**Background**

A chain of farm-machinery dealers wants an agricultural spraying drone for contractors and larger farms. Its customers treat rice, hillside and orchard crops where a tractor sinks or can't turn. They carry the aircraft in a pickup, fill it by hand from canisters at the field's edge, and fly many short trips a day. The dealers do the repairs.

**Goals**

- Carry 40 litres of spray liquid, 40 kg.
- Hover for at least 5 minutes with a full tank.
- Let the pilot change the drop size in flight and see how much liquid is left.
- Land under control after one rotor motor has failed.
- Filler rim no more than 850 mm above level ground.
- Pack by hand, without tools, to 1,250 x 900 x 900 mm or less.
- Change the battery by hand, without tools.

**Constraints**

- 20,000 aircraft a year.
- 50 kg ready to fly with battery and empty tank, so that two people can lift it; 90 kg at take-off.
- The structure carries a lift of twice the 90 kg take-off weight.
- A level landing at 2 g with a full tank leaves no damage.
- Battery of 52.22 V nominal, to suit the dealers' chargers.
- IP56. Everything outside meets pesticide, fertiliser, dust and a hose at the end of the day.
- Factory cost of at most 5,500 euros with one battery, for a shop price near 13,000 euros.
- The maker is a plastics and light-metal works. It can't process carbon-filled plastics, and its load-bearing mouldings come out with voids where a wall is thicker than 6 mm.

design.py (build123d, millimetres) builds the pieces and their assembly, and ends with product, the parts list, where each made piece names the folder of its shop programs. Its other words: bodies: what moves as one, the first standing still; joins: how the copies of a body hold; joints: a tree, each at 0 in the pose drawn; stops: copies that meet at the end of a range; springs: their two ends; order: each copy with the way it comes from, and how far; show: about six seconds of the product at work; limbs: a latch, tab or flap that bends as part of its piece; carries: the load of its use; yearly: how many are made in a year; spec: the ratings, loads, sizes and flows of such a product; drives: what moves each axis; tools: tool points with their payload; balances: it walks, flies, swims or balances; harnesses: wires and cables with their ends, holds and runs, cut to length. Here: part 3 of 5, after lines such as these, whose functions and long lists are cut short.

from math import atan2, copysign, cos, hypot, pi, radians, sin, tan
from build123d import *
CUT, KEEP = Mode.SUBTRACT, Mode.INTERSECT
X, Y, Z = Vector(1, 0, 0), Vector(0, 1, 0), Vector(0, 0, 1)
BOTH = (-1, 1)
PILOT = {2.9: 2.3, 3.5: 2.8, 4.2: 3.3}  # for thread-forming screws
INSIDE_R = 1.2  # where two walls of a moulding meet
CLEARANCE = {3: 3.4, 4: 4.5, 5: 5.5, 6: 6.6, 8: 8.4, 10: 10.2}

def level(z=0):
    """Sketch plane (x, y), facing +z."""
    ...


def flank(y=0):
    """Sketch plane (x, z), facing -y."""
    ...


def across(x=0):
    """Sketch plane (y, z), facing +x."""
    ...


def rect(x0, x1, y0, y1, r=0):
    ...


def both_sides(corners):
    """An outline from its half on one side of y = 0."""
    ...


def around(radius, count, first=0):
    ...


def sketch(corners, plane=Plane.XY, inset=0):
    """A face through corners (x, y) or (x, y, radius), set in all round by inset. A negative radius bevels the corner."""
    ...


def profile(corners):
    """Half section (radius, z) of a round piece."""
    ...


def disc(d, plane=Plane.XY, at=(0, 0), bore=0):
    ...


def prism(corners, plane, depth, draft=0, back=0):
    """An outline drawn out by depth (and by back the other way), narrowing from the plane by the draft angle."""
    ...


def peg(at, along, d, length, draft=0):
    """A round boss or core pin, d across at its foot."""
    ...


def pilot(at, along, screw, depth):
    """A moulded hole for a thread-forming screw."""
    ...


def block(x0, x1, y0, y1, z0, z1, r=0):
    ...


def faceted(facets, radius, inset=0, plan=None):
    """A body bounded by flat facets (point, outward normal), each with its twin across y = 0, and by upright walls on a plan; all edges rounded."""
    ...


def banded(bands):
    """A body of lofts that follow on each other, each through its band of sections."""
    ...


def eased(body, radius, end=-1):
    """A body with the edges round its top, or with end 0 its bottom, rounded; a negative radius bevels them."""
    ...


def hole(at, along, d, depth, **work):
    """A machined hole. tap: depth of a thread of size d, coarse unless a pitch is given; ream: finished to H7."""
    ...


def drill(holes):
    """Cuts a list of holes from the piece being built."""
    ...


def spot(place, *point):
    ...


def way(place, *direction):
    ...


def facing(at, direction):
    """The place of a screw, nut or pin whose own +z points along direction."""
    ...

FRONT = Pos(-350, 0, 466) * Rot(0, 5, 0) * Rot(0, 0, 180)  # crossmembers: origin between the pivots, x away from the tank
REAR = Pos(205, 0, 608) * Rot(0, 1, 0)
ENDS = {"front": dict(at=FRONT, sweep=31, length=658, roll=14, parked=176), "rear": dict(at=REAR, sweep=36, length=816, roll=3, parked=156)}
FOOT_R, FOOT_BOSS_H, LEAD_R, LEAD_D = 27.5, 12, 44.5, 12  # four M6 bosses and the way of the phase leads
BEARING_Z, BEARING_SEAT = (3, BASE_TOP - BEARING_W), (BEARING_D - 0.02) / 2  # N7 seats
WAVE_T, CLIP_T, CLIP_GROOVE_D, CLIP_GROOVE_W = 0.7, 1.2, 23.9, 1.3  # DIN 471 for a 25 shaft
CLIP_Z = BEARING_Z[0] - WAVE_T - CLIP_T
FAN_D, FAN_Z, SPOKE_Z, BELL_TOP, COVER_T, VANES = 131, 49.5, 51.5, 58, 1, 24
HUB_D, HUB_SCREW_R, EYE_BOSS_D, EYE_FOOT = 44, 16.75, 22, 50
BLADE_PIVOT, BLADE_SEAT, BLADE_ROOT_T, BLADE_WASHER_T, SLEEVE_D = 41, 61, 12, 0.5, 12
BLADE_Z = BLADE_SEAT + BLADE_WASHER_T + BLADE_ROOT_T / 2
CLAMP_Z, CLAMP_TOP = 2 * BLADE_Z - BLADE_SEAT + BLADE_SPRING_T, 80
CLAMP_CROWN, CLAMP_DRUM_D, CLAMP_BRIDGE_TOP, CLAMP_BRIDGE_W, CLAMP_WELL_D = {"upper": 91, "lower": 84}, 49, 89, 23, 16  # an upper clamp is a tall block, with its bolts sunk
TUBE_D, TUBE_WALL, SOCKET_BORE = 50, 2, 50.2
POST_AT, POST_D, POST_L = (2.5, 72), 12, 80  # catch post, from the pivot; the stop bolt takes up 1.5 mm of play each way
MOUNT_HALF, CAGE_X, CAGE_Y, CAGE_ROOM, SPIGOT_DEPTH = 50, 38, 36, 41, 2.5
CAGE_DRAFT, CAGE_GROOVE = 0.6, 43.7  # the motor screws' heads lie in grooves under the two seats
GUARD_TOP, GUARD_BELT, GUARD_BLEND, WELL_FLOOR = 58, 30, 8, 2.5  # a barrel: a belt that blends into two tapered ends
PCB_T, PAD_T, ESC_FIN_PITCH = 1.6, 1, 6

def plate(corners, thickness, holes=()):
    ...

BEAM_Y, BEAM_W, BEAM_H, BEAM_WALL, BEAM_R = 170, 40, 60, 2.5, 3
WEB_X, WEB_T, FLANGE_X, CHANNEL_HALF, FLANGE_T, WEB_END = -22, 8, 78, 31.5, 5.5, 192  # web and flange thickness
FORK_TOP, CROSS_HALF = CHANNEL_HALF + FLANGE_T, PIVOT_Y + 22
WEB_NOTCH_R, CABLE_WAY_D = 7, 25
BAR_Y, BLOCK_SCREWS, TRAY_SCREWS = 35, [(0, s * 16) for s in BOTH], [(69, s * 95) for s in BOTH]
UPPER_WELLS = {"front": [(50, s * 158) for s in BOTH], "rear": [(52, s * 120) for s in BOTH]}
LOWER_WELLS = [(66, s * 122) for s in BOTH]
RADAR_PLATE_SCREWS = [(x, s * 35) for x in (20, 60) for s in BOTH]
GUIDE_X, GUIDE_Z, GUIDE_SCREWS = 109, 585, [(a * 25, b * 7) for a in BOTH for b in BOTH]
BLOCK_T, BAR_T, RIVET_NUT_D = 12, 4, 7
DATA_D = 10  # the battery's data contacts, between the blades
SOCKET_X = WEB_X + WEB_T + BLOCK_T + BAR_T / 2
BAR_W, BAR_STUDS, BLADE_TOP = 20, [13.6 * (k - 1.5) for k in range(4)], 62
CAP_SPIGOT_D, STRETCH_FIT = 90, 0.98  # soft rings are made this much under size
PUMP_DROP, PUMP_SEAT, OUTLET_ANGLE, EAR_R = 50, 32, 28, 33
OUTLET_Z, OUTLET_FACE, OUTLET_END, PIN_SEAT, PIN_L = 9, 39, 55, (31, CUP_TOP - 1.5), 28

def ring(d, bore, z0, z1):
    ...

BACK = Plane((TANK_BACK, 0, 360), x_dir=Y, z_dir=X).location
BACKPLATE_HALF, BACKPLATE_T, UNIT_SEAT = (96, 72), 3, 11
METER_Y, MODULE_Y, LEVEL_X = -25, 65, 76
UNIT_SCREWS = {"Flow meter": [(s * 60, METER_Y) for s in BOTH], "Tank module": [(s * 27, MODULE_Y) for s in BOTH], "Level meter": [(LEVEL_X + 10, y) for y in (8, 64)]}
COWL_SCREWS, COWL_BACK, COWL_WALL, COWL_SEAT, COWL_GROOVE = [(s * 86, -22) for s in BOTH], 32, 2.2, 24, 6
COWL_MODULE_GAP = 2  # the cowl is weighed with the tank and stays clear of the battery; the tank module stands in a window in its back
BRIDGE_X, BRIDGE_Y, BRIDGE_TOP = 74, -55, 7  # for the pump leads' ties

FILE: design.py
def bridge_windows():
    return [Pos(s * BRIDGE_X, BRIDGE_Y) * prism(rect(-4, 4, -2.8, 2.8), level(), BRIDGE_TOP - 2, 3) for s in BOTH]


def make_tank_backplate():
    with BuildPart() as backplate:
        x, y = BACKPLATE_HALF
        add(prism(rect(-x, x, -y, y, 6), level(), BACKPLATE_T, 2))
        add([Pos(s * BRIDGE_X, BRIDGE_Y) * prism(rect(-3, 3, -5, 5), level(), BRIDGE_TOP, 2) for s in BOTH])
        add(bridge_windows(), mode=CUT)
        for spots, top in ((sum(UNIT_SCREWS.values(), []), UNIT_SEAT), (COWL_SCREWS, COWL_SEAT)):
            add([peg((x, y, top), -Z, 7.6, top - 1, -1) for x, y in spots])
            add([pilot((x, y, top), -Z, 3.5, top - 2) for x, y in spots], mode=CUT)
    return backplate.part


COWL_FACETS = [((0, 0, COWL_BACK), (0.035, 0, 1)), ((-62, 0, COWL_BACK + 6), (-0.22, 0, 1)), ((0, 143, 0), (0, 1, 0.04)), ((0, 0, -200), -Z), ((200, 0, 0), X), ((-200, 0, 0), -X)]
COWL_SIDE = [(-116, -74, 8), (-80, -113, 10), (1, -95), (104, -64, 4), (111, -25, 4), (79, 42), (-108, 42)]  # height, depth


def cowl_body(inset=0):
    return Rot(0, 0, 90) * faceted(COWL_FACETS, 12, inset)


def cowl_wells():
    return [p for x, y in COWL_SCREWS for p in (peg((x, y, COWL_SEAT + COWL_WALL), Z, 8, 16, -2), peg((x, y, COWL_SEAT), Z, 3.8, 3))]


def cowl_window():
    x, y = SHELL_HALF[0] + COWL_MODULE_GAP, MODULE_Y - SHELL_EAR_Z
    return prism(rect(-x, x, y - COWL_MODULE_GAP, y + SHELL_H + COWL_MODULE_GAP, 2), level(COWL_SEAT), COWL_BACK - COWL_SEAT)


def make_pump_cowl():
    with BuildPart() as cowl:
        add(cowl_body())
        add(cowl_body(COWL_WALL).cut(*[peg((x, y, COWL_SEAT), Z, 12, 16, -2) for x, y in COWL_SCREWS]), mode=CUT)
        add(prism(COWL_SIDE, across(-200), 400), mode=KEEP)
        add([*cowl_wells(), cowl_window(), prism(rect(-150, 150, COWL_GROOVE - 0.7, COWL_GROOVE + 0.7), level(-100), 145, -0.55).cut(cowl_body(0.6))], mode=CUT)
    return cowl.part


def eared_unit(name, body, *more):
    with BuildPart() as unit:
        (x0, y0), (x1, y1) = UNIT_SCREWS[name]
        add([body, block(x0 - 5, x1 + 5, y0 - 5, y1 + 5, UNIT_SEAT, UNIT_SEAT + 2, 3), *more])
        add([peg((x, y, UNIT_SEAT), Z, 3.8, 2) for x, y in UNIT_SCREWS[name]], mode=CUT)
    return unit.part


PORT_X, PORT_Z, METER_HALF = PUMP_SEAT + OUTLET_Z, 16, 26


def make_flow_meter():
    ports = [peg((s * PORT_X, METER_Y - METER_HALF, PORT_Z), Y, 15, 2 * METER_HALF) for s in BOTH]
    meter = eared_unit("Flow meter", block(-54, 54, METER_Y - 18, METER_Y + 18, 4, 27, 4), *ports)
    return meter.cut(*[peg((s * PORT_X, METER_Y - METER_HALF, PORT_Z), Y, 7, 2 * METER_HALF) for s in BOTH])


# The tank module hangs mouth down, so that spray runs off its sealed sockets
SHELL_HALF, SHELL_H, SHELL_WALL, SHELL_LEDGE, SHELL_EAR_Z = (39, 13.8), 12, 2, 6.6, 18
TANK_MODULE = BACK * Plane((0, MODULE_Y - SHELL_EAR_Z, BACKPLATE_T + 0.2 + SHELL_HALF[1]), x_dir=X, z_dir=Y).location
SHELL_ROOM, TANK_BOARD = (rect(gap - SHELL_HALF[0], SHELL_HALF[0] - gap, gap - SHELL_HALF[1], SHELL_HALF[1] - gap, 2) for gap in (SHELL_WALL, SHELL_WALL + 0.4))
TANK_SOCKETS = {"Left pump": (-31, 8.6, 9.2), "Flow meter": (-19, 8.6, 11.2), "Level meter": (3, 8.6, 11.2), "Right pump": (15, 8.6, 9.2), "Tail": (29, 12.7, 12)}  # place, width, depth
TANK_SOCKET_Y = 3.5


def make_tank_module_shell():
    with BuildPart() as shell:
        (x, y), seat = SHELL_HALF, BACKPLATE_T + 0.2 + SHELL_HALF[1] - UNIT_SEAT
        add(eased(prism(rect(-x, x, -y, y, 4), level(), SHELL_H, 1), 2))
        add(prism(SHELL_ROOM, level(), SHELL_LEDGE, 1), mode=CUT)
        add(eased(prism(rect(3 - x, x - 3, 3 - y, y - 3, 1.5), level(SHELL_LEDGE), SHELL_H - SHELL_WALL - SHELL_LEDGE, 1), 1), mode=CUT)
        for at, _ in UNIT_SCREWS["Tank module"]:
            add(prism(rect(at - 6, at + 6, seat - 2.06, seat + 0.06, 0.5), level(SHELL_H), 11, 0.55))
            add(prism([(at - 1.85, SHELL_EAR_Z - 1.9, 1.8), (at + 1.85, SHELL_EAR_Z - 1.9, 1.8), (at + 2.1, 24), (at - 2.1, 24)], flank(seat + 1), 4), mode=CUT)
    return shell.part


def make_tank_board():
    return plate(TANK_BOARD, PCB_T)


def make_tank_potting():
    """Resin on the board's back and round its sockets: it seals the chips into the shell."""
    with BuildPart() as resin:
        add(prism(SHELL_ROOM, level(), SHELL_LEDGE - PCB_T, 1))
        add([block(-50, 50, -20, 20, 0, 1.5)] + [block(x - w / 2, x + w / 2, TANK_SOCKET_Y - d / 2, TANK_SOCKET_Y + d / 2, 0, SHELL_LEDGE) for x, w, d in TANK_SOCKETS.values()], mode=CUT)
    return resin.part


def make_level_meter():
    return eared_unit("Level meter", block(LEVEL_X + 2, LEVEL_X + 18, 14, 58, BACKPLATE_T, 18, 3))


# ---------------------------------------------------------------- battery: z = 0 under the tub

BATTERY = Pos(GUIDE_X, 0, 370)
TUB_X, TUB_Y, TUB_H, TUB_WALL, TUB_DRAFT, RIM_X, RIM_Y, RIM_T = 68, 136, 282, 2.6, 0.7, 70, 146, 3
LID_H, BEAK_X, BEAK_Y = 26, 107, 54
BLADE_FLOAT, BLADE_FUNNEL = 1.5, 2.5  # the sprung contacts float further than the pack does in its guides
LID_SCREWS = [(a * 50, b * 141) for a in BOTH for b in BOTH]
HANDLE_Y, HANDLE_H = 62, 36
TONGUE_X = 14
BREATHER_D, BREATHER_T, BREATHER_BORE, PACK_BREATHER_X = 10, 0.3, 5, 78  # the sealed pack breathes through a membrane in the floor of its beak
LID_OUTLINE = [(-RIM_X, -RIM_Y, 8), (RIM_X, -RIM_Y, 8), (RIM_X, -BEAK_Y, 2), (BEAK_X, -BEAK_Y, 6), (BEAK_X, BEAK_Y, 6), (RIM_X, BEAK_Y, 2), (RIM_X, RIM_Y, 8), (-RIM_X, RIM_Y, 8)]


def contact_mouths():
    """Funnels for the two blades and the data pins, in the rim that floors the lid's beak."""
    x = spot(BATTERY.inverse() * REAR, SOCKET_X, 0, FORK_TOP).X
    halves = [(s * BAR_Y, BAR_T / 2 + BLADE_FUNNEL, BAR_W / 2 + BLADE_FUNNEL) for s in BOTH] + [(0, DATA_D / 2, DATA_D / 2 + BLADE_FLOAT)]
    return [prism(rect(x - a, x + a, y - b, y + b, 1), level(TUB_H), -RIM_T, -20) for y, a, b in halves]


def make_battery_tub():
    with BuildPart() as tub:
        add(prism(rect(-TUB_X, TUB_X, -TUB_Y, TUB_Y, 14), level(TUB_H), -TUB_H, TUB_DRAFT))
        fillet(tub.edges().group_by(Axis.Z)[0], 1.6 * TUB_WALL)
        add(prism(LID_OUTLINE, level(TUB_H), -RIM_T, 2))
        for s in BOTH:
            add([prism(rect(a * TONGUE_X - 1.7, a * TONGUE_X + 1.7, s * 130, s * (RIM_Y - 0.5)), level(TUB_H - 1), -90, 0.55) for a in BOTH])
            for x in (-34, 34):
                loft([sketch([(x - w, s * (y - 2)), (x + w, s * (y - 2)), (x + w - 2, s * (y + 1.2)), (x - w + 2, s * (y + 1.2))], level(z))
                      for z, w, y in ((8, 4, TUB_Y - 3.2), (TUB_H - 1, 8, TUB_Y))], ruled=True)
        add(eased(prism(rect(TUB_WALL - TUB_X, TUB_X - TUB_WALL, TUB_WALL - TUB_Y, TUB_Y - TUB_WALL, 11.4), level(TUB_H), TUB_WALL - TUB_H, TUB_DRAFT), 0.6 * TUB_WALL, 0), mode=CUT)
        add([peg((x, y, TUB_H), -Z, 3.1, RIM_T) for x, y in LID_SCREWS] + contact_mouths(), mode=CUT)
        add(peg((PACK_BREATHER_X, 0, TUB_H), -Z, BREATHER_BORE, RIM_T, -2), mode=CUT)
    return tub.part


def make_breather_membrane():
    return ring(BREATHER_D, 0, 0, BREATHER_T)


def lid_room(inset):
    return Solid.make_loft([sketch(LID_OUTLINE, level(z), inset + z * tan(radians(1.5))).outer_wire() for z in (-1, LID_H - inset)], ruled=True)


def lid_corings():
    return [peg((x, y, LID_H), -Z, 4, 23, 1) for x, y in LID_SCREWS]


def make_battery_lid():
    with BuildPart() as lid:
        add(prism(LID_OUTLINE, level(), LID_H, 1.5))
        fillet(lid.edges().group_by(Axis.Z)[-1], 1.5)
        ribs = [Pos(0, s * HANDLE_Y + y) * prism(rect(-RIM_X, RIM_X, -0.9, 0.9), level(LID_H), -16, 0.6) for s in BOTH for y in (-6, 6)]
        add(eased(lid_room(TUB_WALL), INSIDE_R).cut(*[peg((x, y, 0), Z, 6.4, LID_H, -0.6) for x, y in LID_SCREWS], *ribs), mode=CUT)
        add([*[pilot((x, y, 0), Z, 2.9, 10) for x, y in LID_SCREWS], *lid_corings()], mode=CUT)
        add([peg((x, y, LID_H), -Z, d, TUB_WALL) for x, y, d in [(0, s * HANDLE_Y, 4.5) for s in BOTH] + [(BUTTON_X, 0, BUTTON_D + 0.2)]], mode=CUT)
    return lid.part


def make_battery_handle():
    """A channel that opens downward, on two hollow posts."""
    with BuildPart() as handle:
        add(prism(rect(-12, 12, -HANDLE_Y - 12, HANDLE_Y + 12, 10), level(HANDLE_H - 11), 11, 3))
        fillet(handle.edges().group_by(Axis.Z)[-1], 3)
        add(eased(prism(rect(-9, 9, -HANDLE_Y - 9, HANDLE_Y + 9, 7), level(HANDLE_H - 11), 8, 3), INSIDE_R), mode=CUT)
        add([peg((0, s * HANDLE_Y, 0), Z, 10.5, HANDLE_H - 2, -0.6) for s in BOTH])
        add([pilot((0, s * HANDLE_Y, 0), Z, 4.2, 15) for s in BOTH], mode=CUT)
        add([peg((0, s * HANDLE_Y, HANDLE_H), -Z, 5.5, 18, 1) for s in BOTH], mode=CUT)
    return handle.part


BOOT_SIZE, BOOT_H, BOOT_T = 26, 24, 2.5
TUB_FOOT = TUB_H * tan(radians(TUB_DRAFT))


def boot_room():
    return prism([(0, 0, 14 - TUB_FOOT), (60, 0), (60, 60), (0, 60)], level(), 40, -TUB_DRAFT)


def make_battery_boot():
    """A corner bumper; the origin lies under the tub's corner, the tub toward +x and +y."""
    with BuildPart() as boot:
        r = 14 - TUB_FOOT
        add(prism([(-BOOT_T - 0.4, -BOOT_T - 0.4, r + BOOT_T), (BOOT_SIZE, -BOOT_T - 0.4), (BOOT_SIZE, BOOT_SIZE), (-BOOT_T - 0.4, BOOT_SIZE)], level(BOOT_H), -BOOT_H - BOOT_T, 1))
        add(boot_room(), mode=CUT)
    return boot.part


# Inside the pack. Plus runs from the cells over contactor and fuse to the left clip, minus over the shunt to the right one.
STACK_X, STACK_Y, STACK_TOP, CELL_STUD_Y, CELL_STUD_Z, STUD_Z, STUD_DEPTH = 58, 125.5, 250, 110, 260, 292, 9
STRAP_HALF, STRAP_T, STRAP_END, STRAP_PITCH, CRANK_X, CRANK_ANGLE, CLIP_STUD_X = 15, 3, 10, 48, 29, 45, 80
PACK_FUSE_PITCH, PACK_FUSE_T = 50.8, 2  # MEGA fuse
STRAP, STRAP_HOLES = rect(-STRAP_HALF, STRAP_HALF, -STRAP_END, STRAP_PITCH + STRAP_END, 3), [(0, y, CLEARANCE[6]) for y in (0, STRAP_PITCH)]
PACK_STUDS = {"Contactor": (0, CLIP_STUD_X - PACK_FUSE_PITCH), "Shunt": (0, CLIP_STUD_X - STRAP_PITCH), "Blade clip": (CLIP_STUD_X,)}
DECK_HALF, DECK_T, DECK_SEAT, DECK_EARS = 62, 2.5, 9, (-21, 55)
DECK = both_sides([(DECK_HALF, 56, 5), (-24, 56, 4), (-24, 74, 4), (-DECK_HALF, 74, 5)])
PACK_BOARD_X, PACK_BOARD = -44.5, rect(-16.5, 16.5, -72, 72, 3)
PACK_BOARD_HOLES = [(s * x, s * y, 3.2) for x, y in ((0, 67), (11.5, 0)) for s in BOTH]
BUTTON_X, BUTTON_D, BUTTON_L, PADS_X = -40, 16, 20, 89


def make_cell_stack():
    with BuildPart() as stack:
        add([block(-STACK_X, STACK_X, 18 * k - STACK_Y, 18 * k + 17 - STACK_Y, TUB_WALL, 240, 2) for k in range(14)])
        add([block(-56, 56, -124, 124, 10, STACK_TOP)] + [Pos(0, s * CELL_STUD_Y) * block(-STRAP_HALF, STRAP_HALF, -12, 12, STACK_TOP, CELL_STUD_Z) for s in BOTH])
        add([peg((0, s * CELL_STUD_Y, CELL_STUD_Z), -Z, 6, STUD_DEPTH) for s in BOTH], mode=CUT)
    return stack.part


def make_cell_strap():
    """From a stud of the cells, at the origin, up to the contactor or the shunt."""
    with BuildPart() as strap:
        rise, reach, shift = STUD_Z - CELL_STUD_Z, CELL_STUD_Y - BAR_Y, STRAP_T * tan(radians(CRANK_ANGLE / 2))
        knee = CRANK_X + rise / tan(radians(CRANK_ANGLE))
        side = [(-STRAP_END, 0), (CRANK_X, 0, 2 * STRAP_T), (knee, rise, STRAP_T), (reach + STRAP_END, rise), (reach + STRAP_END, rise + STRAP_T),
                (knee - shift, rise + STRAP_T, 2 * STRAP_T), (CRANK_X - shift, STRAP_T, STRAP_T), (-STRAP_END, STRAP_T)]
        extrude(sketch(side, flank()), STRAP_HALF, both=True)
        add(block(-STRAP_END, reach + STRAP_END, -STRAP_HALF, STRAP_HALF, -1, 2 * rise, 3), mode=KEEP)
        add([peg((x, 0, z), Z, CLEARANCE[6], STRAP_T) for x, z in ((0, 0), (reach, rise))], mode=CUT)
    return strap.part


def make_pack_strap():
    return plate(STRAP, STRAP_T, STRAP_HOLES)


def make_pack_deck():
    """Insulates the cells' tabs, and carries contactor, shunt and board."""
    with BuildPart() as deck:
        add(prism(DECK, level(), DECK_T, 2))
        bosses = [(x, s * BAR_Y, 3.5, 7.6) for x in DECK_EARS for s in BOTH] + [(PACK_BOARD_X + x, y, 2.9, 6.4) for x, y, _ in PACK_BOARD_HOLES]
        add([peg((x, y, DECK_SEAT), -Z, d, DECK_SEAT - 1, -1) for x, y, _, d in bosses])
        add([pilot((x, y, DECK_SEAT), -Z, screw, DECK_SEAT) for x, y, screw, _ in bosses], mode=CUT)
    return deck.part


def make_battery_board():
    return plate(PACK_BOARD, PCB_T, PACK_BOARD_HOLES)


def deck_unit(name, *body):
    with BuildPart() as unit:
        seat = STACK_TOP + DECK_SEAT
        add([*body, block(DECK_EARS[0] - 5, DECK_EARS[1] + 5, -6, 6, seat, seat + 2, 3)])
        add([peg((x, 0, seat), Z, 3.8, 2) for x in DECK_EARS] + [peg((x, 0, STUD_Z), -Z, 6, STUD_DEPTH) for x in PACK_STUDS[name]], mode=CUT)
    return unit.part


def make_contactor():
    return deck_unit("Contactor", block(-16, 50, -19, 27, STACK_TOP + 3, STUD_Z - 7, 4), *[peg((x, 0, STUD_Z), -Z, 16, 8) for x in PACK_STUDS["Contactor"]])


def make_shunt():
    first, second = PACK_STUDS["Shunt"]
    posts = [block(x - 9, x + 9, -10, 10, STUD_Z - 16, STUD_Z) for x in (first, second)]
    return deck_unit("Shunt", block(-16, 50, -13, 13, STACK_TOP + 3, STUD_Z - 16, 3), *posts, block(first, second, -9, 9, STUD_Z - 13, STUD_Z - 10))

def make_pack_fuse():
    with BuildPart() as fuse:
        add([block(-PACK_FUSE_PITCH - 8.6, 8.6, -8, 8, 0, PACK_FUSE_T, 3), Pos(-PACK_FUSE_PITCH / 2, 0) * block(-14.6, 14.6, -9.5, 9.5, -4.4, 6.3, 2)])
        add([peg((x, 0, 0), Z, CLEARANCE[6], PACK_FUSE_T) for x in (0, -PACK_FUSE_PITCH)], mode=CUT)
    return fuse.part


def blade_place(end, side):
    """A power bar in its crossmember: x across the aircraft, y up, z out of the channel."""
    return ENDS[end]["at"] * across(WEB_X + WEB_T + BLOCK_T).location * Pos(side * BAR_Y, 0)


def make_blade_clip():
    """Bonded on the tub's rim all round a blade's mouth; the lid takes the blade's push."""
    with BuildPart() as clip:
        add([eased(block(CLIP_STUD_X + 11, BEAK_X - 3.5, -15.4, 15.4, TUB_H, TUB_H + LID_H - TUB_WALL, 3), INSIDE_R), block(CLIP_STUD_X - 9, CLIP_STUD_X + 14, -12, 12, TUB_H, STUD_Z)])
        mouth, half = BATTERY.position.Z + TUB_H - REAR.position.Z - 0.2, BAR_W / 2 + BLADE_FUNNEL
        jaw = [(mouth, BAR_T / 2 + BLADE_FUNNEL), (mouth + 5, BAR_T / 2 + 0.4), (BLADE_TOP - 4, BAR_T / 2 + 0.4), (BLADE_TOP - 1, BAR_T / 2), (BLADE_TOP + 1, BAR_T / 2)]
        slot = prism([(y, BAR_T / 2 + s * z) for s in BOTH for y, z in jaw[::s]], across(-half), 2 * half)
        add([BATTERY.inverse() * blade_place("rear", 0) * slot, peg((CLIP_STUD_X, 0, STUD_Z), -Z, 6, STUD_DEPTH)], mode=CUT)
    return clip.part


def make_data_pads():
    return block(PADS_X, BEAK_X - 3.5, -10, 10, TUB_H, TUB_H + 8, 2)


def make_power_button():
    with BuildPart() as button:
        revolve(profile([(0, -BUTTON_L), (BUTTON_D / 2, -BUTTON_L), (BUTTON_D / 2, 0), (9.5, 0), (8.5, 1.5), (6.2, 1.5), (6, 1), (0, 1)]))
    return button.part


CELL_PADS = {"Upper": (rect(-50, 50, 175, 225, 5), 8), "Lower": (rect(-50, 50, 30, 80, 5), 6)}  # outline, thickness: the drafted tub squeezes each by about a fifth


def make_upper_cell_pad():
    return plate(*CELL_PADS["Upper"])


def make_lower_cell_pad():
    return plate(*CELL_PADS["Lower"])


GUIDE_T, GUIDE_HALF, CATCH_BEND = 3, 48, 4.8
GUIDE_TOP = BATTERY.position.Z + TUB_H - RIM_T - GUIDE_Z
CATCH_Y = GUIDE_TOP + RIM_T + LID_H + 0.3


def battery_guide(catch):
    """Screwed inside a beam: y up, z toward the battery. Two rails carry the rim. The left one has a tongue that catches over the lid: one hand frees it, the other lifts."""
    with BuildPart() as guide:
        tongue = [(14.5, GUIDE_TOP, 0), (14.5, 28, 1.4), (11.5, 28, 1.4), (11.5, CATCH_Y + 14, 3)] if catch else []
        side = [(GUIDE_HALF, -36, 5), (GUIDE_HALF, GUIDE_TOP, 5), *tongue]
        add(prism(side + [(-x, y, r) for x, y, r in side[::-1]], level(), GUIDE_T, 1))
        for s in BOTH:
            add(prism([(s * 16, -34), (s * 19, -34), (s * 19, GUIDE_TOP - 3), (s * 40, GUIDE_TOP - 3), (s * 40, GUIDE_TOP), (s * 16, GUIDE_TOP)], level(GUIDE_T - 0.5), 9, 0.5))
        if catch:
            loft([sketch(rect(-10, 10, CATCH_Y, CATCH_Y + 11), level(GUIDE_T)), sketch(rect(-9.8, 9.8, CATCH_Y + 0.1, CATCH_Y + 1.6), level(GUIDE_T + 5.3))], ruled=True)
            loft([sketch(rect(-7.5, 7.5, CATCH_Y + 2, CATCH_Y + 9), level()), sketch(rect(-7.3, 7.3, CATCH_Y + 2.2, CATCH_Y + 5), level(4.5))], ruled=True, mode=CUT)
        add([peg((x, y, 0), Z, CLEARANCE[5], GUIDE_T) for x, y in GUIDE_SCREWS], mode=CUT)
    return guide.part


def make_battery_guide():
    return battery_guide(True)


def make_battery_rail():
    return battery_guide(False)


# ---------------------------------------------------------------- nose and tail covers, in their crossmembers' frames

COVER_WALL, NOSE_FLOOR, TAIL_FLOOR, NOTCH_LEAN = 2.4, -92, -74, 5
RADAR = FRONT.inverse() * Pos(-487, 0, 560)  # the joint of base and radome
RADOME_HALF, RADOME_H, RADAR_FLARE = (34, 54), 86, 6
HOOD_SECTION, HOOD_HALF, HOOD_WALL = [(22, 0), (0.5, 25.5, 4), (-8, 25.5, 5), (-26, 0)], 31, 2  # a hood on each flat cheek turns its lamp straight ahead
HOODS = [Plane((128, s * 141, -44), x_dir=(1, -s * 0.85, 0), z_dir=(0.85, s, -0.4)) for s in BOTH]
LAMP_IN_HOOD = Plane((11.25, 0, 12.75), z_dir=(25.5, 0, 21.5))
LAMPS = [Plane(hood.location * LAMP_IN_HOOD.location) for hood in HOODS]
LAMP_D, LAMP_L, STEREO_Y, STEREO_Z = 22, 8, 34, -29
STEREO_LENS_L = 21  # the lenses reach through the chin, which then hides none of their field


def lifted(points, z):
    return [(x, y, z) for x, y in points]


def cheek(height):
    """The two edges of the flat under a hood, at a height above the lamp."""
    return [tuple(HOODS[1].from_local_coords((x, -height))) for x in (29, -38)]


# The nose's sections, from the middle round one side: tip, both flanks and the point of the chevron, cheek, shoulder, back.
NOSE_BLENDS = (20, 10, 5, 8, 6, 11, 40, 5)  # how far each corner is rounded
NOSE_RIM = lifted([(214, 0), (201, 42), (186, 76), (171, 106), (154, 138), (103, 180), (40, 187), (-80, 187)], 0)
NOSE_LIP = [(0.999 * x, 0.999 * y, 3) for x, y, _ in NOSE_RIM]
NOSE_CROWN = [lifted([(203, 0), (190, 42), (171, 75), (154, 103), (137, 131), (95, 171), (36, 184), (-80, 184)], 18),
              lifted([(186, 0), (174, 40), (149, 72), (127, 98), (109, 121), (78, 156), (28, 178), (-80, 178)], 42),
              lifted([(138, 0), (130, 37), (112, 65), (94, 88), (77, 108), (49, 138), (2, 162), (-80, 164)], 66),
              lifted([(84, 0), (79, 32), (68, 56), (54, 77), (40, 94), (15, 117), (-28, 136), (-80, 140)], 88),
              lifted([(16, 0), (14, 24), (9, 42), (2, 58), (-6, 71), (-20, 88), (-50, 102), (-80, 106)], 108)]
NOSE_CREASE = [(213.9, 0, -5), (200, 42, -10), (183, 75, -37), (169, 105, -11), *cheek(35), (40, 186, -10), (-80, 186, -10)]
NOSE_CHIN = [[(182, 0, -42), (175, 40, -44), (162, 71, -52), (153, 99, -45), *cheek(0), (40, 180, -44), (-80, 180, -44)],
             [(160, 0, -76), (156, 38, -76), (149, 68, -76), (143, 94, -76), *cheek(-33), (40, 169, -76), (-80, 169, -76)],
             lifted([(153, 0), (148, 37), (138, 65), (129, 89), (123, 110), (81, 148), (38, 159), (-80, 159)], -86),
             lifted([(143, 0), (138, 35), (125, 61), (112, 83), (101, 102), (68, 136), (34, 146), (-80, 146)], NOSE_FLOOR)]
TAIL_PARTING, TAIL_TOP, TAIL_EDGE_R, RTK_AT, RTK_Z = 39, 73, 21, [(5, s * 166) for s in BOTH], 84
TAIL_PLAN = [(154, 128, 44), (42, 262, 34), (-20, 262, 26), (-44, 222, 26), (-44, 178, 26), (-25, 151, 10)]  # a lobe reaches forward beside the battery
TAIL_BOTTOM_HALF, TAIL_BOTTOM_R, TURRET_D = 160, 18, 52
COVERS = {
    "nose top": dict(side=1, parting=0, wells=UPPER_WELLS["front"], back=7, bands=[[NOSE_RIM, NOSE_LIP], [NOSE_LIP, *NOSE_CROWN]]),
    "nose bottom": dict(side=-1, parting=0, wells=LOWER_WELLS, back=49, bands=[[NOSE_RIM, NOSE_CREASE], [NOSE_CREASE, *NOSE_CHIN[:2]], NOSE_CHIN[1:]]),
    "tail top": dict(side=1, parting=TAIL_PARTING, wells=UPPER_WELLS["rear"]),
    "tail bottom": dict(side=-1, parting=TAIL_PARTING, wells=LOWER_WELLS, back=57),
}
CAMERA_AT, CAMERA_SCREWS, REAR_RADAR_SCREWS = (136, 0, -134), [(100, y) for y in (-18, 44)], [(102, s * 34) for s in BOTH]
COVER_FLOOR_HOLES = {"nose bottom": [(x, y, NOSE_FLOOR, CLEARANCE[4]) for x, y in CAMERA_SCREWS] + [(122, 30, NOSE_FLOOR, 14)], "tail bottom": [(x, y, TAIL_FLOOR, CLEARANCE[4]) for x, y in REAR_RADAR_SCREWS] + [(118, 0, TAIL_FLOOR, 14)],
                     "tail top": [(x, y, RTK_Z, 10.4) for x, y in RTK_AT], "nose top": []}
COVER_DRILLED = {"nose bottom": [hole((196, s * STEREO_Y, STEREO_Z), -X, 16, 26) for s in BOTH] + [hole(p.origin + p.x_dir * 4.5, -p.z_dir, LAMP_D, 4) for p in HOODS]}
HOOD_HOLES = [hole(LAMP_IN_HOOD.origin, -LAMP_IN_HOOD.z_dir, LAMP_D, HOOD_WALL + 2)]


def make_lamp_hood(machined=True):
    with BuildPart() as hood:
        for inset, mode in ((0, Mode.ADD), (HOOD_WALL, CUT)):
            section = sketch([(x, z - inset * (z == 0), *r) for x, z, *r in HOOD_SECTION], flank(-40), inset)
            wedge = Solid.extrude(section, Y * 80).intersect(prism(rect(-40, 40, inset - HOOD_HALF, HOOD_HALF - inset), level(), 30, 3)).solids()[0]
            add(wedge.fillet(INSIDE_R + HOOD_WALL - inset, [edge for edge in wedge.edges() if edge.center().Z > 1 and abs(edge.center().Y) > 1]), mode=mode)
        if machined:
            drill(HOOD_HOLES)
    return hood.part


def oval(z, grow=0):
    x, y = (h + grow for h in RADOME_HALF)
    return sketch(rect(-x, x, -y, y, x - 1), level(z))


def hoop(half):
    """A closed section of the nose through its corners on one side, each rounded."""
    corners, blends = half + [Vector(p.X, -p.Y, p.Z) for p in half[:0:-1]], NOSE_BLENDS + NOSE_BLENDS[:0:-1]
    bows = []
    for k, (corner, blend) in enumerate(zip(corners, blends)):
        start, end = (corner + leg * min(blend / leg.length, 0.48) for leg in (corners[k - 1] - corner, corners[(k + 1) % len(corners)] - corner))
        bows.append(Edge.make_bezier(start, corner, end))
    return Wire([edge for k, bow in enumerate(bows) for edge in (Edge.make_line(bows[k - 1] @ 1, bow @ 0), bow)])


def sculpted(bands, side, inset):
    """A body of lofts that meet in creases, each through its band of sections. An inset moves each corner in, square to the skin."""
    sections = [bands[0][0], *(section for band in bands for section in band[1:])]
    net, hoops = [[Vector(p) for p in section] for section in sections], []
    for i, row in enumerate(net):
        moved = []
        for j, corner in enumerate(row):
            along = (row[min(j + 1, len(row) - 1)] - row[j - 1]) if j else Y
            normals = [along.cross((net[k + 1][j] - net[k][j]) * side).normalized() for k in (i - 1, i) if 0 <= k < len(net) - 1]
            other = normals[-1] if 0 < i < len(net) - 1 else Z * side if i else Vector(normals[0].X, normals[0].Y, -normals[0].Z)
            moved.append(corner - (normals[0] + other) * (inset / (1 + normals[0].dot(other))))
        hoops.append(hoop(moved))
    return banded([[hoops[sections.index(section)] for section in band] for band in bands])


def cover_body(name, inset=0):
    if "bands" in COVERS[name]:
        return sculpted(COVERS[name]["bands"], COVERS[name]["side"], inset)
    with BuildPart() as body:
        if name == "tail top":
            loft([sketch(both_sides(TAIL_PLAN), level(z), inset + 0.06 * (z - TAIL_PARTING)) for z in (TAIL_PARTING, TAIL_TOP - inset)], ruled=True)
            fillet(body.edges().group_by(Axis.Z)[-1], TAIL_EDGE_R - inset)
            add([eased(peg((x, y, RTK_Z - inset), -Z, TURRET_D - 2 * inset, 30, -3), 4 - inset) for x, y in RTK_AT])
        else:
            (x0, y0, r), (x1, y1, _) = TAIL_PLAN[:2]
            plan = [(x0, y0, r), (x0 + (x1 - x0) * (TAIL_BOTTOM_HALF - y0) / (y1 - y0), TAIL_BOTTOM_HALF, 30), (-60, TAIL_BOTTOM_HALF, 30)]
            loft([sketch(both_sides(plan), level(z), inset + 0.05 * (TAIL_PARTING - z)) for z in (TAIL_FLOOR + inset, TAIL_PARTING)], ruled=True)
            fillet(body.edges().group_by(Axis.Z)[0], TAIL_BOTTOM_R - inset)
    return body.part


def cover_notches(name):
    """Openings in a cover's rim, which the core forms."""
    cover = COVERS[name]
    if name == "tail top":
        return [prism(rect(-60, 18, -74, 74, 8), level(TAIL_PARTING - 1), 40, NOTCH_LEAN)]
    side, lean, reach, mouth = cover["side"], tan(radians(NOTCH_LEAN)), FORK_TOP + 2, 96 if "nose" in name else 80
    edge = [(x - (z - reach) * lean, side * z) for x, z in ((mouth, side * cover["parting"] - 1), (mouth, reach), (cover["back"], reach), (cover["back"], 112))]
    return [prism([*edge, (-100, edge[-1][1]), (-100, edge[0][1])], flank(300), 600)]


def cover_wells(name):
    """Screw wells and holes, which the cavity forms."""
    side = COVERS[name]["side"]
    wells = [p for x, y in COVERS[name]["wells"] for p in (peg((x, y, side * (FORK_TOP + WELL_FLOOR)), Z * side, 9, 90, -1), peg((x, y, side * FORK_TOP), Z * side, CLEARANCE[4], 3))]
    return wells + [peg((x, y, z - side * COVER_WALL), Z * side, d, 4) for x, y, z, d in COVER_FLOOR_HOLES[name]]


def cover(name, machined=True):
    with BuildPart() as shell:
        side = COVERS[name]["side"]
        add(cover_body(name))
        add(cover_body(name, COVER_WALL).cut(*[peg((x, y, side * FORK_TOP), Z * side, 13, 90, -1) for x, y in COVERS[name]["wells"]]), mode=CUT)
        add(cover_notches(name) + cover_wells(name), mode=CUT)
        if name == "nose top":
            extrude(Pos(RADAR.position.X - 1.5, 0) * oval(20, 7), 100, mode=CUT)
        if machined and name in COVER_DRILLED:
            drill(COVER_DRILLED[name])
    return shell.part


def make_nose_top():
    return cover("nose top")


def make_nose_bottom():
    return cover("nose bottom")


def make_tail_top():
    return cover("tail top")


def make_tail_bottom():
    return cover("tail bottom")


# ---------------------------------------------------------------- radar, cameras, antennas

RADAR_PLATE_T, RADAR_SCREWS, STEREO_SCREWS = 3, [(143, s * 36) for s in BOTH], [(156, s * 22) for s in BOTH]
RADAR_PLATE = rect(10, 166, -46, 46, 8)
RADAR_PLATE_HOLES = [(x, y, CLEARANCE[4]) for x, y in RADAR_PLATE_SCREWS + RADAR_SCREWS + STEREO_SCREWS] + [(140, 0, 16)]
RADAR_FLOOR = RADAR.inverse() * Pos(0, 0, FORK_TOP + RADAR_PLATE_T)


def make_radar_plate():
    return plate(RADAR_PLATE, RADAR_PLATE_T, RADAR_PLATE_HOLES)


def oval_room(mouth, roof):
    return eased(Solid.make_loft([mouth.outer_wire(), roof.outer_wire()], ruled=True), INSIDE_R)


def make_radar_base():
    """A skirt under a deck; two posts take the screws from below."""
    with BuildPart() as base:
        depth = 50
        grow = depth * tan(radians(RADAR_FLARE))
        loft([oval(-depth, grow), oval(0)], ruled=True)
        add(oval_room(oval(-depth, grow - COVER_WALL), oval(-COVER_WALL, -COVER_WALL)), mode=CUT)
        loft([oval(0, -2.1), oval(4, -2.3)], ruled=True)
        loft([oval(0, -4.1), oval(4, -3.9)], ruled=True, mode=CUT)
        posts = [spot(RADAR_FLOOR, x, y, 0) for x, y in RADAR_SCREWS]
        add([peg((p.X, p.Y, -1), -Z, 13, depth, 0.6) for p in posts])
        split(bisect_by=Plane(RADAR_FLOOR))
        add([peg((p.X, p.Y, 0), -Z, 9, -p.Z - 3.5, 0.6) for p in posts] + [peg((0, 0, 0), -Z, 16, 3)], mode=CUT)
        add([peg((p.X, p.Y, p.Z - 2), Z, 5, 6) for p in posts], mode=CUT)
    return base.part


def make_radome():
    with BuildPart() as dome:
        loft([oval(0), oval(RADOME_H, -2)], ruled=True)
        fillet(dome.edges().group_by(Axis.Z)[-1], 3)
        add(oval_room(oval(0, -2), oval(RADOME_H - 2, -4)), mode=CUT)
    return dome.part


def make_radar():
    """The scanning unit under the radome; its two feet reach down the base's posts."""
    with BuildPart() as radar:
        loft([oval(0, -5), oval(10, -5)], ruled=True)
        add(peg((0, 0, 10), Z, 54, 68))
        for x, y in RADAR_SCREWS:
            p = spot(RADAR_FLOOR, x, y, 0)
            add(peg((p.X, p.Y, 0), -Z, 8, -p.Z - 3.5))
            add(RADAR_FLOOR * peg((x, y, 0), Z, 4, 12), mode=CUT)
    return radar.part


def make_stereo_camera():
    with BuildPart() as camera:
        add([block(150, 168, -46, 46, STEREO_Z - 10, STEREO_Z + 14, 4), block(150, 162, -28, 28, STEREO_Z, FORK_TOP, 4)])
        add([peg((168, s * STEREO_Y, STEREO_Z), X, 14, STEREO_LENS_L) for s in BOTH])
        add([peg((x, y, FORK_TOP), -Z, 4, 8) for x, y in STEREO_SCREWS], mode=CUT)
    return camera.part


def make_camera_gimbal():
    """The tilt motor on its arm; origin on the tilt axis."""
    with BuildPart() as gimbal:
        x, _, z = CAMERA_AT
        top = NOSE_FLOOR - z
        add(block(-50, -2, -26, 54, top - 9, top, 5))
        add(prism([(-48, top - 9), (-16, top - 9), (14, -4), (-10, -16)], flank(54), 8))
        add(Rot(-90, 0, 0) * Solid.revolve(profile([(3.05, 25), (19, 25), (19, 56, 5), (0, 56), (0, 40), (3.05, 40)]), 360, Axis.Z))
        add([peg((a - x, b, top), -Z, 4, 7.5) for a, b in CAMERA_SCREWS], mode=CUT)
    return gimbal.part


def make_pilot_camera():
    with BuildPart() as camera:
        add(faceted([((21, 0, 0), X), ((-21, 0, 0), -X), ((0, 24, 0), Y), ((0, 0, 21), Z), ((0, 0, -21), -Z)], 16))
        add([peg((15, 0, 0), X, 22, 10), peg((0, 20, 0), Y, 6, 20)])
        add(peg((25, 0, 0), -X, 16, 2, 30), mode=CUT)
    return camera.part


def make_rear_radar():
    with BuildPart() as radar:
        add(prism([(78, TAIL_FLOOR), (130, TAIL_FLOOR), (124, -90, 4), (82, -94, 4)], flank(45), 90))
        add([peg((x, y, TAIL_FLOOR), -Z, 4, 8) for x, y in REAR_RADAR_SCREWS], mode=CUT)
    return radar.part


def make_rtk_antenna():
    with BuildPart() as antenna:
        revolve(profile([(0, -9), (5, -9), (5, 0), (19, 0), (18.5, 26, 3), (0, 26)]))
    return antenna.part


def make_head_lamp():
    with BuildPart() as lamp:
        revolve(profile([(0, -LAMP_L), (LAMP_D / 2 - 0.05, -LAMP_L), (LAMP_D / 2 - 0.05, 0), (14.5, 0), (13.5, 2), (0, 3)]))
    return lamp.part


# ---------------------------------------------------------------- boards on their trays: x across, y up, z out of the channel

TRAY = across(FLANGE_X).location
TRAY_T, BOARD_SEAT, TRAY_RIM, RESIN_TOP, TRAY_OUTLINE = 2.5, 7, 13, 12, rect(-113.5, 113.5, -67.5, FORK_TOP - 0.2, 6)
TRAY_ROOM = rect(-111.3, 111.3, -65.3, 34.6, 3.8)
MAIN_BOARD = rect(-110, 110, -64, 34, 3)
BOARD_SCREWS = [(x, y) for x in (-104, 0, 104) for y in (-58, 28)]
MODULES_AT, MODULE_HALF, MODULE_H, MODULE_WALL, GASKET_T, STACK_H = [(x, 1) for x in (-68, 0, 68)], (31, 22), 15, 2, 1, 5
MODULE_SCREWS = [(-27, -18), (27, 18)]
MODULE_BOARD_SCREWS, GASKET_SET = [(-24, 15), (24, -15)], 0.8
MODULE_BOARD_HOLES, MODULE_POSTS = [(x, y, 3.2) for x, y in MODULE_BOARD_SCREWS], [(x + a, y + b) for x, y in MODULES_AT for a, b in MODULE_SCREWS]
MODULE_BOARD = [(-21, -19, 1), (28, -19, 1), (28, 12, 1), (21, 12, 1), (21, 19, 1), (-28, 19, 1), (-28, -12, 1), (-21, -12, 1)]
HUB_HOLES = [(x, y, 3.2) for x, y in BOARD_SCREWS]
COAX_AT, COAX_W, COAX_H = {"front": [(s * 105.3, 8) for s in BOTH], "rear": [(s * 62, 20) for s in BOTH]}, 6.35, 9.5  # SMA sockets
COAX_PINS = [(0, 0, 1.5)] + [(a * 2.54, b * 2.54, 1.7) for a in BOTH for b in BOTH]
MAIN_BOARD_HOLES = HUB_HOLES + [(x, y, 3.2) for x, y in MODULE_POSTS]
TRAY_HOLES = [hole((y, s * CHANNEL_HALF, x - FLANGE_X), Y * -s, PILOT[2.9], 11) for x, y in TRAY_SCREWS for s in BOTH]


def tray_room(top):
    return eased(prism(TRAY_ROOM, level(TRAY_T), top - TRAY_T, -1), INSIDE_R, 0)


def tray_bosses():
    return [peg((x, y, BOARD_SEAT), -Z, 6.4, BOARD_SEAT - 1, -1) for x, y in BOARD_SCREWS + MODULE_POSTS]


def make_aerial_socket():
    with BuildPart() as socket:
        add([block(-COAX_W / 2, COAX_W / 2, -COAX_W / 2, COAX_W / 2, 0, 1.6), peg((0, 0, 0), Z, COAX_W - 0.1, COAX_H)])
        add(peg((0, 0, COAX_H), -Z, 4.6, 2), mode=CUT)
    return socket.part


def tray_potting(end, seats=()):
    """Resin over both faces of a board and round its sealed sockets. The modules' seats are masked while it is poured."""
    with BuildPart() as resin:
        add(tray_room(RESIN_TOP))
        add([prism(MAIN_BOARD, level(BOARD_SEAT), PCB_T), *tray_bosses(), *[Pos(x, y, BOARD_SEAT + PCB_T) * make_aerial_socket() for x, y in COAX_AT[end]]], mode=CUT)
        add([peg((x, y, BOARD_SEAT), Z, 5.6, PCB_T + 2.5) for x, y in BOARD_SCREWS] + [Pos(x, y) * prism(GASKET_OUTLINE, level(BOARD_SEAT), RESIN_TOP, -2) for x, y in seats], mode=CUT)
    return resin.part


def make_nose_potting():
    return tray_potting("front", MODULES_AT)


def make_tail_potting():
    return tray_potting("rear")


def make_board_tray(machined=True):
    with BuildPart() as tray:
        add(prism(TRAY_OUTLINE, level(), TRAY_RIM, 1))
        add(tray_room(TRAY_RIM + 1), mode=CUT)
        add(tray_bosses() + [peg((x, y, 0), -Z, 6, 4, 2) for x, y in BOARD_SCREWS + MODULE_POSTS])
        add([pilot((x, y, BOARD_SEAT), -Z, 2.9, BOARD_SEAT + 2.2) for x, y in BOARD_SCREWS + MODULE_POSTS], mode=CUT)
        add([prism(rect(y - 3.05, y + 3.05, s * (CHANNEL_HALF - 10), s * CHANNEL_HALF, -0.8), level(), -16, 0.5) for _, y in TRAY_SCREWS for s in BOTH])
        if machined:
            drill(TRAY_HOLES)
    return tray.part


def coax_holes(end):
    return [(x + a, y + b, d) for x, y in COAX_AT[end] for a, b, d in COAX_PINS]


def make_distribution_board():
    return plate(MAIN_BOARD, PCB_T, MAIN_BOARD_HOLES + coax_holes("front"))


def make_tail_board():
    return plate(MAIN_BOARD, PCB_T, HUB_HOLES + coax_holes("rear"))


def make_module_board():
    return plate(MODULE_BOARD, PCB_T, MODULE_BOARD_HOLES)


def make_stacking_plug():
    with BuildPart() as plug:
        add([block(-7, 7, -2, 2, STACK_H - 1.5, STACK_H), block(-6, 6, -0.9, 0.9, 1, STACK_H)])
    return plug.part


def make_stacking_socket():
    with BuildPart() as socket:
        add(block(-7, 7, -2, 2, 0, STACK_H - 1.5))
        add(make_stacking_plug(), mode=CUT)
    return socket.part


MODULE_OUTLINE = rect(-MODULE_HALF[0], MODULE_HALF[0], -MODULE_HALF[1], MODULE_HALF[1], 4)
MODULE_ROOM = [(-23, -20, 1), (29, -20, 2), (29, 14, 1), (23, 14, 3), (23, 20, 1), (-29, 20, 2), (-29, -14, 1), (-23, -14, 3)]
MODULE_LEDGE = STACK_H + PCB_T - GASKET_SET
MODULE_BREATHER_X = 25  # a membrane beside the fins lets the outside pressure reach the barometer
MODULE_HOLES = [hole((x, y, MODULE_LEDGE), Z, 3, 6.5, tap=5.4) for x, y in MODULE_BOARD_SCREWS]
GASKET_OUTLINE = rect(-MODULE_HALF[0] - 1.5, MODULE_HALF[0] + 1.5, -MODULE_HALF[1] - 1.5, MODULE_HALF[1] + 1.5, 4)
GASKET_WINDOW = [(x + (abs(x) == 23) * copysign(1, -x), y + (abs(y) == 14) * copysign(1, -y), r) for x, y, r in MODULE_ROOM]
GASKET_HOLES = [(x, y, 3.2) for x, y in MODULE_SCREWS]


def make_module_case(machined=True):
    with BuildPart() as case:
        add(prism(MODULE_OUTLINE, level(), MODULE_H, 1.5))
        add([prism(rect(6 * k - 1.1, 6 * k + 1.1, -19, 19, 0.8), level(MODULE_H), 5, 3) for k in range(-3, 4)])
        add(prism(MODULE_ROOM, level(), MODULE_H - MODULE_WALL, 2.5), mode=CUT)
        add([prism(rect(x - copysign(3, x), x + copysign(6, x), y - copysign(3, y), y + copysign(6, y), 2.8), level(MODULE_LEDGE), MODULE_H - MODULE_LEDGE - 1, -2) for x, y in MODULE_BOARD_SCREWS])
        add([peg((x, y, 0), Z, 4, MODULE_H, 1.5) for x, y in MODULE_SCREWS], mode=CUT)
        add(peg((MODULE_BREATHER_X, 0, MODULE_H), -Z, BREATHER_BORE, MODULE_WALL, -3), mode=CUT)
        if machined:
            drill(MODULE_HOLES)
    return case.part


def make_module_gasket():
    with BuildPart() as gasket:
        add(plate(GASKET_OUTLINE, GASKET_T, GASKET_HOLES))
        extrude(sketch(GASKET_WINDOW), GASKET_T, mode=CUT)
    return gasket.part


# ---------------------------------------------------------------- standard parts

CAP_HEAD = {3: (5.5, 2.5), 4: (7, 3), 5: (8.5, 4), 6: (10, 5)}
BUTTON_HEAD = {3: (5.7, 2), 4: (7.6, 2.5), 5: (9.5, 3), 6: (10.5, 4), 8: (14, 5)}
HEXAGON = {4: (7, 2.8, 3.2), 5: (8, 3.5, 4.7), 6: (10, 4, 5.2), 10: (16, 6.4, 8.4)}  # across flats, head, nut
WASHER_T = {10: 2, 12: 2.5}
# Screws in metal threads without a lock nut, and the spindles, go in with thread locker, which is not drawn
STANDARDS = {"Cap screw": "ISO4762", "Button screw": "ISO7380", "Hex bolt": "ISO4017", "Lock nut": "ISO7040", "Thin nut": "ISO4035", "Washer": "ISO7089", "Tapping screw": "TAPPING",
             "Seal ring": "ORING"}


def hexagon(flats, z0, z1):
    r = flats / 2 / cos(pi / 6)
    edge = 0.8 * (r - flats / 2)
    crown = Solid.revolve(profile([(0, z0), (flats / 2 - 0.05, z0), (r + 0.05, z0 + edge), (r + 0.05, z1 - edge), (flats / 2 - 0.05, z1), (0, z1)]), 360, Axis.Z)
    return prism(around(r, 6), level(z0 - 1), z1 - z0 + 2).intersect(crown)


def standard(name):
    kind, size = name.rsplit(" ", 1)
    d, length = [*map(float, size.lstrip("M").split("x")), 0][:2]
    r, lead = d / 2, min(0.12 * d, 0.6)
    shank = [(0, -length), (r - lead, -length), (r, lead - length), (r, 0)]
    with BuildPart() as part:
        if kind == "Cap screw":
            head, key = CAP_HEAD[d]
            revolve(profile([*shank, (head / 2, 0), (head / 2, 0.9 * d), (0.45 * head, d), (0, d)]))
            add(prism(around(0.58 * key, 6), level(0.45 * d), d), mode=CUT)
        elif kind == "Button screw":
            head, key = BUTTON_HEAD[d]
            revolve(profile([*shank, (head / 2, 0), (head / 2, 0.08 * d), (0.45 * head, 0.22 * d), (0.62 * key, 0.55 * d), (0, 0.55 * d)]))
            add(prism(around(0.58 * key, 6), level(0.2 * d), d), mode=CUT)
        elif kind == "Tapping screw":
            revolve(profile([(0, -length), (0.1 * d, -length), (r, 0.8 * d - length), (r, 0), (0.95 * d, 0), (0.95 * d, 0.48 * d), (0.62 * d, 0.83 * d), (0, 0.83 * d)]))
            add([Rot(0, 0, a) * block(-0.45 * d, 0.45 * d, -0.1 * d, 0.1 * d, 0.38 * d, d) for a in (0, 90)], mode=CUT)
        elif kind == "Hex bolt":
            revolve(profile([*shank, (0, 0)]))
            add(hexagon(HEXAGON[d][0], 0, HEXAGON[d][1]))
        elif kind in ("Lock nut", "Thin nut"):
            flats, high = HEXAGON[d][0], HEXAGON[d][2] if kind == "Lock nut" else r
            add(hexagon(flats, 0, high))
            if kind == "Lock nut":
                add(peg((0, 0, high), Z, 0.94 * flats, 0.3 * d, 20))
            extrude(disc(d), 2 * d, mode=CUT)
        elif kind == "Washer":
            extrude(disc(2 * d, bore=d + (0.5 if d < 12 else 1)), WASHER_T[d])
        else:
            Torus((d + length) / 2, length / 2)
    return part.part


def spring_pin(d, length):
    with BuildPart() as pin:
        r, end = d / 2 + 0.02, length / 2
        revolve(profile([(0.3 * d, -end), (0.8 * r, -end), (r, 0.2 * d - end), (r, end - 0.2 * d), (0.8 * r, end), (0.3 * d, end)]), revolution_arc=345)
    return pin.part


def make_pivot_bolt():
    return standard("Hex bolt M10x90")


def make_catch_post():
    with BuildPart() as post:
        r, tip = POST_D / 2 - 0.02, -POST_L - 16
        revolve(profile([(0, tip), (4.4, tip), (5, tip + 0.6), (5, -POST_L), (r, -POST_L), (r, 0), (9, 0), (9, 8), (8, 9), (0, 9)]))
        add(prism(around(3.5, 6), level(4), 5), mode=CUT)
    return post.part


def make_rivet_nut():
    with BuildPart() as nut:
        r, fold = RIVET_NUT_D / 2, -BEAM_WALL - 1.2
        revolve(profile([(2.6, 0), (r + 0.4, 0), (r, -0.4), (r, -BEAM_WALL), (r + 0.8, -BEAM_WALL, 0.5), (r + 0.8, fold, 0.5), (r, fold), (r, -10), (2.5, -10), (2.5, -4), (2.6, -4)]))
    return nut.part


def make_circlip():
    with BuildPart() as clip:
        extrude(disc(28.8, level(CLIP_Z), bore=CLIP_GROOVE_D), CLIP_T)
        add(block(0, 20, -2, 2, 0, 5), mode=CUT)
    return clip.part


HOSE_D, CLIP_DROP = 8, 15
TIE_MOUNT_H, TANK_TIES, ARM_BUNDLE, GROMMET_X, GROMMET_T = 5, (350, 440), 14, -220, 10
GROMMET_D, GROMMET_WAYS = TUBE_D - 2 * TUBE_WALL + 1, [(0, 6, ARM_BUNDLE), (0, -12, HOSE_D)]


def make_arm_grommet():
    with BuildPart() as grommet:
        extrude(disc(GROMMET_D), GROMMET_T)
        extrude([disc(d, at=(x, y)) for x, y, d in GROMMET_WAYS], GROMMET_T, mode=CUT)
    return grommet.part


def make_web_grommet():
    with BuildPart() as grommet:
        r = CABLE_WAY_D / 2 / STRETCH_FIT
        revolve(profile([(6.5, 0.2, 1), (r, 0.2), (r, WEB_T), (r + 2.5, WEB_T), (r + 2.5, WEB_T + 2, 1), (6.5, WEB_T + 2, 1.5)]))
    return grommet.part


def make_lead_grommet():
    with BuildPart() as grommet:
        revolve(profile([(2.1, -2.6), (4.1, -2.6), (4.1, 0), (5.5, 0), (5.5, 1.5, 0.7), (2.1, 1.5, 0.7)]))
    return grommet.part


def make_tie_mount():
    with BuildPart() as mount:
        add([block(-8, 8, -8, 8, 0, 1.5, 2), block(-4.5, 4.5, -3, 3, 0, TIE_MOUNT_H, 1)])
        add(block(-2.6, 2.6, -4, 4, 1.5, 3.5), mode=CUT)
    return mount.part


def make_hose_clip():
    """A P-clip: its screw at the origin, the hose along x."""
    with BuildPart() as clip:
        centre = (-6, -CLIP_DROP, HOSE_D / 2 + 1.2)
        add([block(-6, 6, -CLIP_DROP, 6, 0, 2.4), peg(centre, X, HOSE_D + 2.2, 12)])
        add([peg(centre, X, HOSE_D, 12), peg((0, 0, 0), Z, CLEARANCE[5], 3)], mode=CUT)
    return clip.part


# ---------------------------------------------------------------- assembly: each copy with its place, its body and its way in

PLACES, BODIES, JOINS, JOINTS, STOPS, SPRINGS, DRIVES, ARMS = {}, {"frame": []}, [], [], [], [], [], {}
ROTOR_ANGLES = {"front left": (168, 62), "front right": (84, 72), "rear left": (122, 128), "rear right": (69, 86)}  # upper and lower, from the arm
BLADE_FOLD, BLADE_LAG = 103, {"front left upper rotor": (-3, 3)}


class Steps(list):
    """A stretch of the order of assembly, whose copies belong to one body unless another is named."""

    def __init__(self, body="frame"):
        super().__init__()
        self.body = body

    def copy(self, piece, place, body=None):
        PLACES.setdefault(piece, []).append(place)
        name = f"{piece}-{len(PLACES[piece])}"
        BODIES.setdefault(body or self.body, []).append(name)
        return name

    def put(self, copies, direction, travel=40):
        self.append({"put": copies, "path": [list(move) for move in direction]} if isinstance(direction, list) else {"put": copies, "from": list(direction), "travel": travel})
        return copies

    def fit(self, piece, place, direction, travel=40, body=None):
        return self.put([self.copy(piece, place, body)], direction, travel)[0]

    def screws(self, piece, frame, points, outward=Z, body=None, path=None):
        direction, size = way(frame, *outward), piece.rsplit(" ", 1)[1]
        return self.put([self.copy(piece, facing(spot(frame, *p), direction), body) for p in points], path or direction, float(size.partition("x")[2] or 14) + 3)

    def pour(self, piece, place):
        self.append({"put": [self.copy(piece, place)], "in_place": "poured"})
        return self[-1]["put"][0]

    def group(self, name, steps, direction, travel=80):
        self.append({"group": name, "steps": list(steps)})
        self.put(["@" + name], direction, travel)


def join(kind, first, *others):
    JOINS.extend([first, other, kind] for other in others)


def hinge(name, on, place, axis=Z, **words):
    JOINTS.append({"name": name, "type": "hinge", "on": on, "moves": name, "at": list(place.position), "axis": list(way(place, *axis)), **words})
    return JOINTS[-1]


def build_motor(steps, name, seat, angle, sense, pod):
    """One motor, built as a closed unit and screwed to its mount from inside the cage. sense: 1 turns counter-clockwise, seen from above."""
    out, turned = way(seat, 0, 0, 1), seat * Rot(0, 0, angle * way(seat, 0, 0, 1).dot(way(pod, 0, 0, 1)))
    core = Steps(steps.body)
    base = core.fit("Motor base", seat, out)
    inner_rings = []
    for z, s in zip(BEARING_Z, BOTH):
        outer, inner = core.put([core.copy("Bearing outer ring", seat * Pos(0, 0, z)), core.copy("Bearing inner ring", seat * Pos(0, 0, z), name)], out * s, 20)
        join("press", outer, base)
        inner_rings.append(inner)
    stator = core.fit("Stator", seat, out, 50)
    shaft = core.fit("Motor shaft", turned, out, 60, name)
    core.fit("Wave spring", turned, -out, 15, name)
    join("snap", core.fit("Circlip", turned, -out, 15, name), shaft)
    join("glue", stator, base)
    join("press", shaft, *inner_rings)
    rotor = Steps(name)
    can = rotor.fit("Rotor ring", turned, out)
    magnets = rotor.fit("Magnet ring", turned, -out, 45)
    join("glue", can, magnets, rotor.fit("Bell", turned, out, 20))
    core.group(name + " bell", rotor, out, 60)
    core.fit("Bell cover", turned * Pos(0, 0, BELL_TOP), out, 20, name)
    core.screws("Cap screw M4x14", turned, lifted(around(HUB_SCREW_R, 4, 45), BELL_TOP + COVER_T), body=name)
    steps.group(name + " motor", core, out, 160)
    for x, y in around(FOOT_R, 4, 45):
        ceiling = CAGE_GROOVE + (abs(y) - CAP_HEAD[6][0] / 2) * tan(radians(CAGE_DRAFT))
        steps.screws("Cap screw M6x20", seat, [(x, y, ceiling - MOUNT_HALF)], -Z, path=[out * -24, way(seat, 0, y, 0) * 80])
    hinge(name, steps.body, pod, Z * sense)
    DRIVES.append({"joint": name, "by": [stator, magnets], "rated": 8.8, "peak": 15, "speed": 15000})
    return dict(name=name, seat=seat, turned=turned, sense=sense, stator=stator, angle=angle, lag=BLADE_LAG.get(name, (0, 0)))


def build_blades(motor, pod):
    name, turned, lag = motor["name"], motor["turned"], motor["lag"]
    steps, out, pivots = Steps(name), way(turned, 0, 0, 1), [turned * Rot(0, 0, a) * Pos(BLADE_PIVOT, 0) for a in (0, 180)]
    upright = Rot(0 if out.dot(way(pod, 0, 0, 1)) > 0 else 180, 0, 0)
    steps.put([steps.copy("Blade sleeve", p) for p in pivots], out, 15)
    steps.put([steps.copy("Blade washer", p * Pos(0, 0, BLADE_SEAT)) for p in pivots], out, 15)
    hand, blades = "CCW" if motor["sense"] > 0 else "CW", []
    for k, p in enumerate(pivots):
        shots, place = Steps(f"{name} blade {k + 1}"), p * Pos(0, 0, BLADE_Z) * upright * Rot(0, 0, lag[k])
        core = shots.fit("Blade core " + hand, place, out)
        blades.append(shots.fit("Blade " + hand, place, out))
        join("overmould", blades[k], core)
        steps.group(shots.body, shots, out, 15)
    washers = steps.put([steps.copy("Blade washer", p * Pos(0, 0, BLADE_Z + BLADE_ROOT_T / 2)) for p in pivots], out, 15)
    steps.put([steps.copy("Blade spring", p) for p in pivots], out, 15)
    clamp = steps.fit("Upper blade clamp" if "upper" in name else "Lower blade clamp", turned, out, 90)
    if "upper" in name:
        join("glue", clamp, steps.fit("Hub cap", turned * Pos(0, 0, CLAMP_CROWN["upper"]), out, 10))
    steps.screws("Button screw M8x30", turned, [(s * BLADE_PIVOT, 0, CLAMP_TOP) for s in BOTH])
    for k, p in enumerate(pivots):
        hinge(f"{name} blade {k + 1}", name, p * Pos(0, 0, BLADE_Z) * upright, range=[-BLADE_FOLD - lag[k], BLADE_FOLD - lag[k]], holds_by=[washers[k], blades[k]])
    return steps
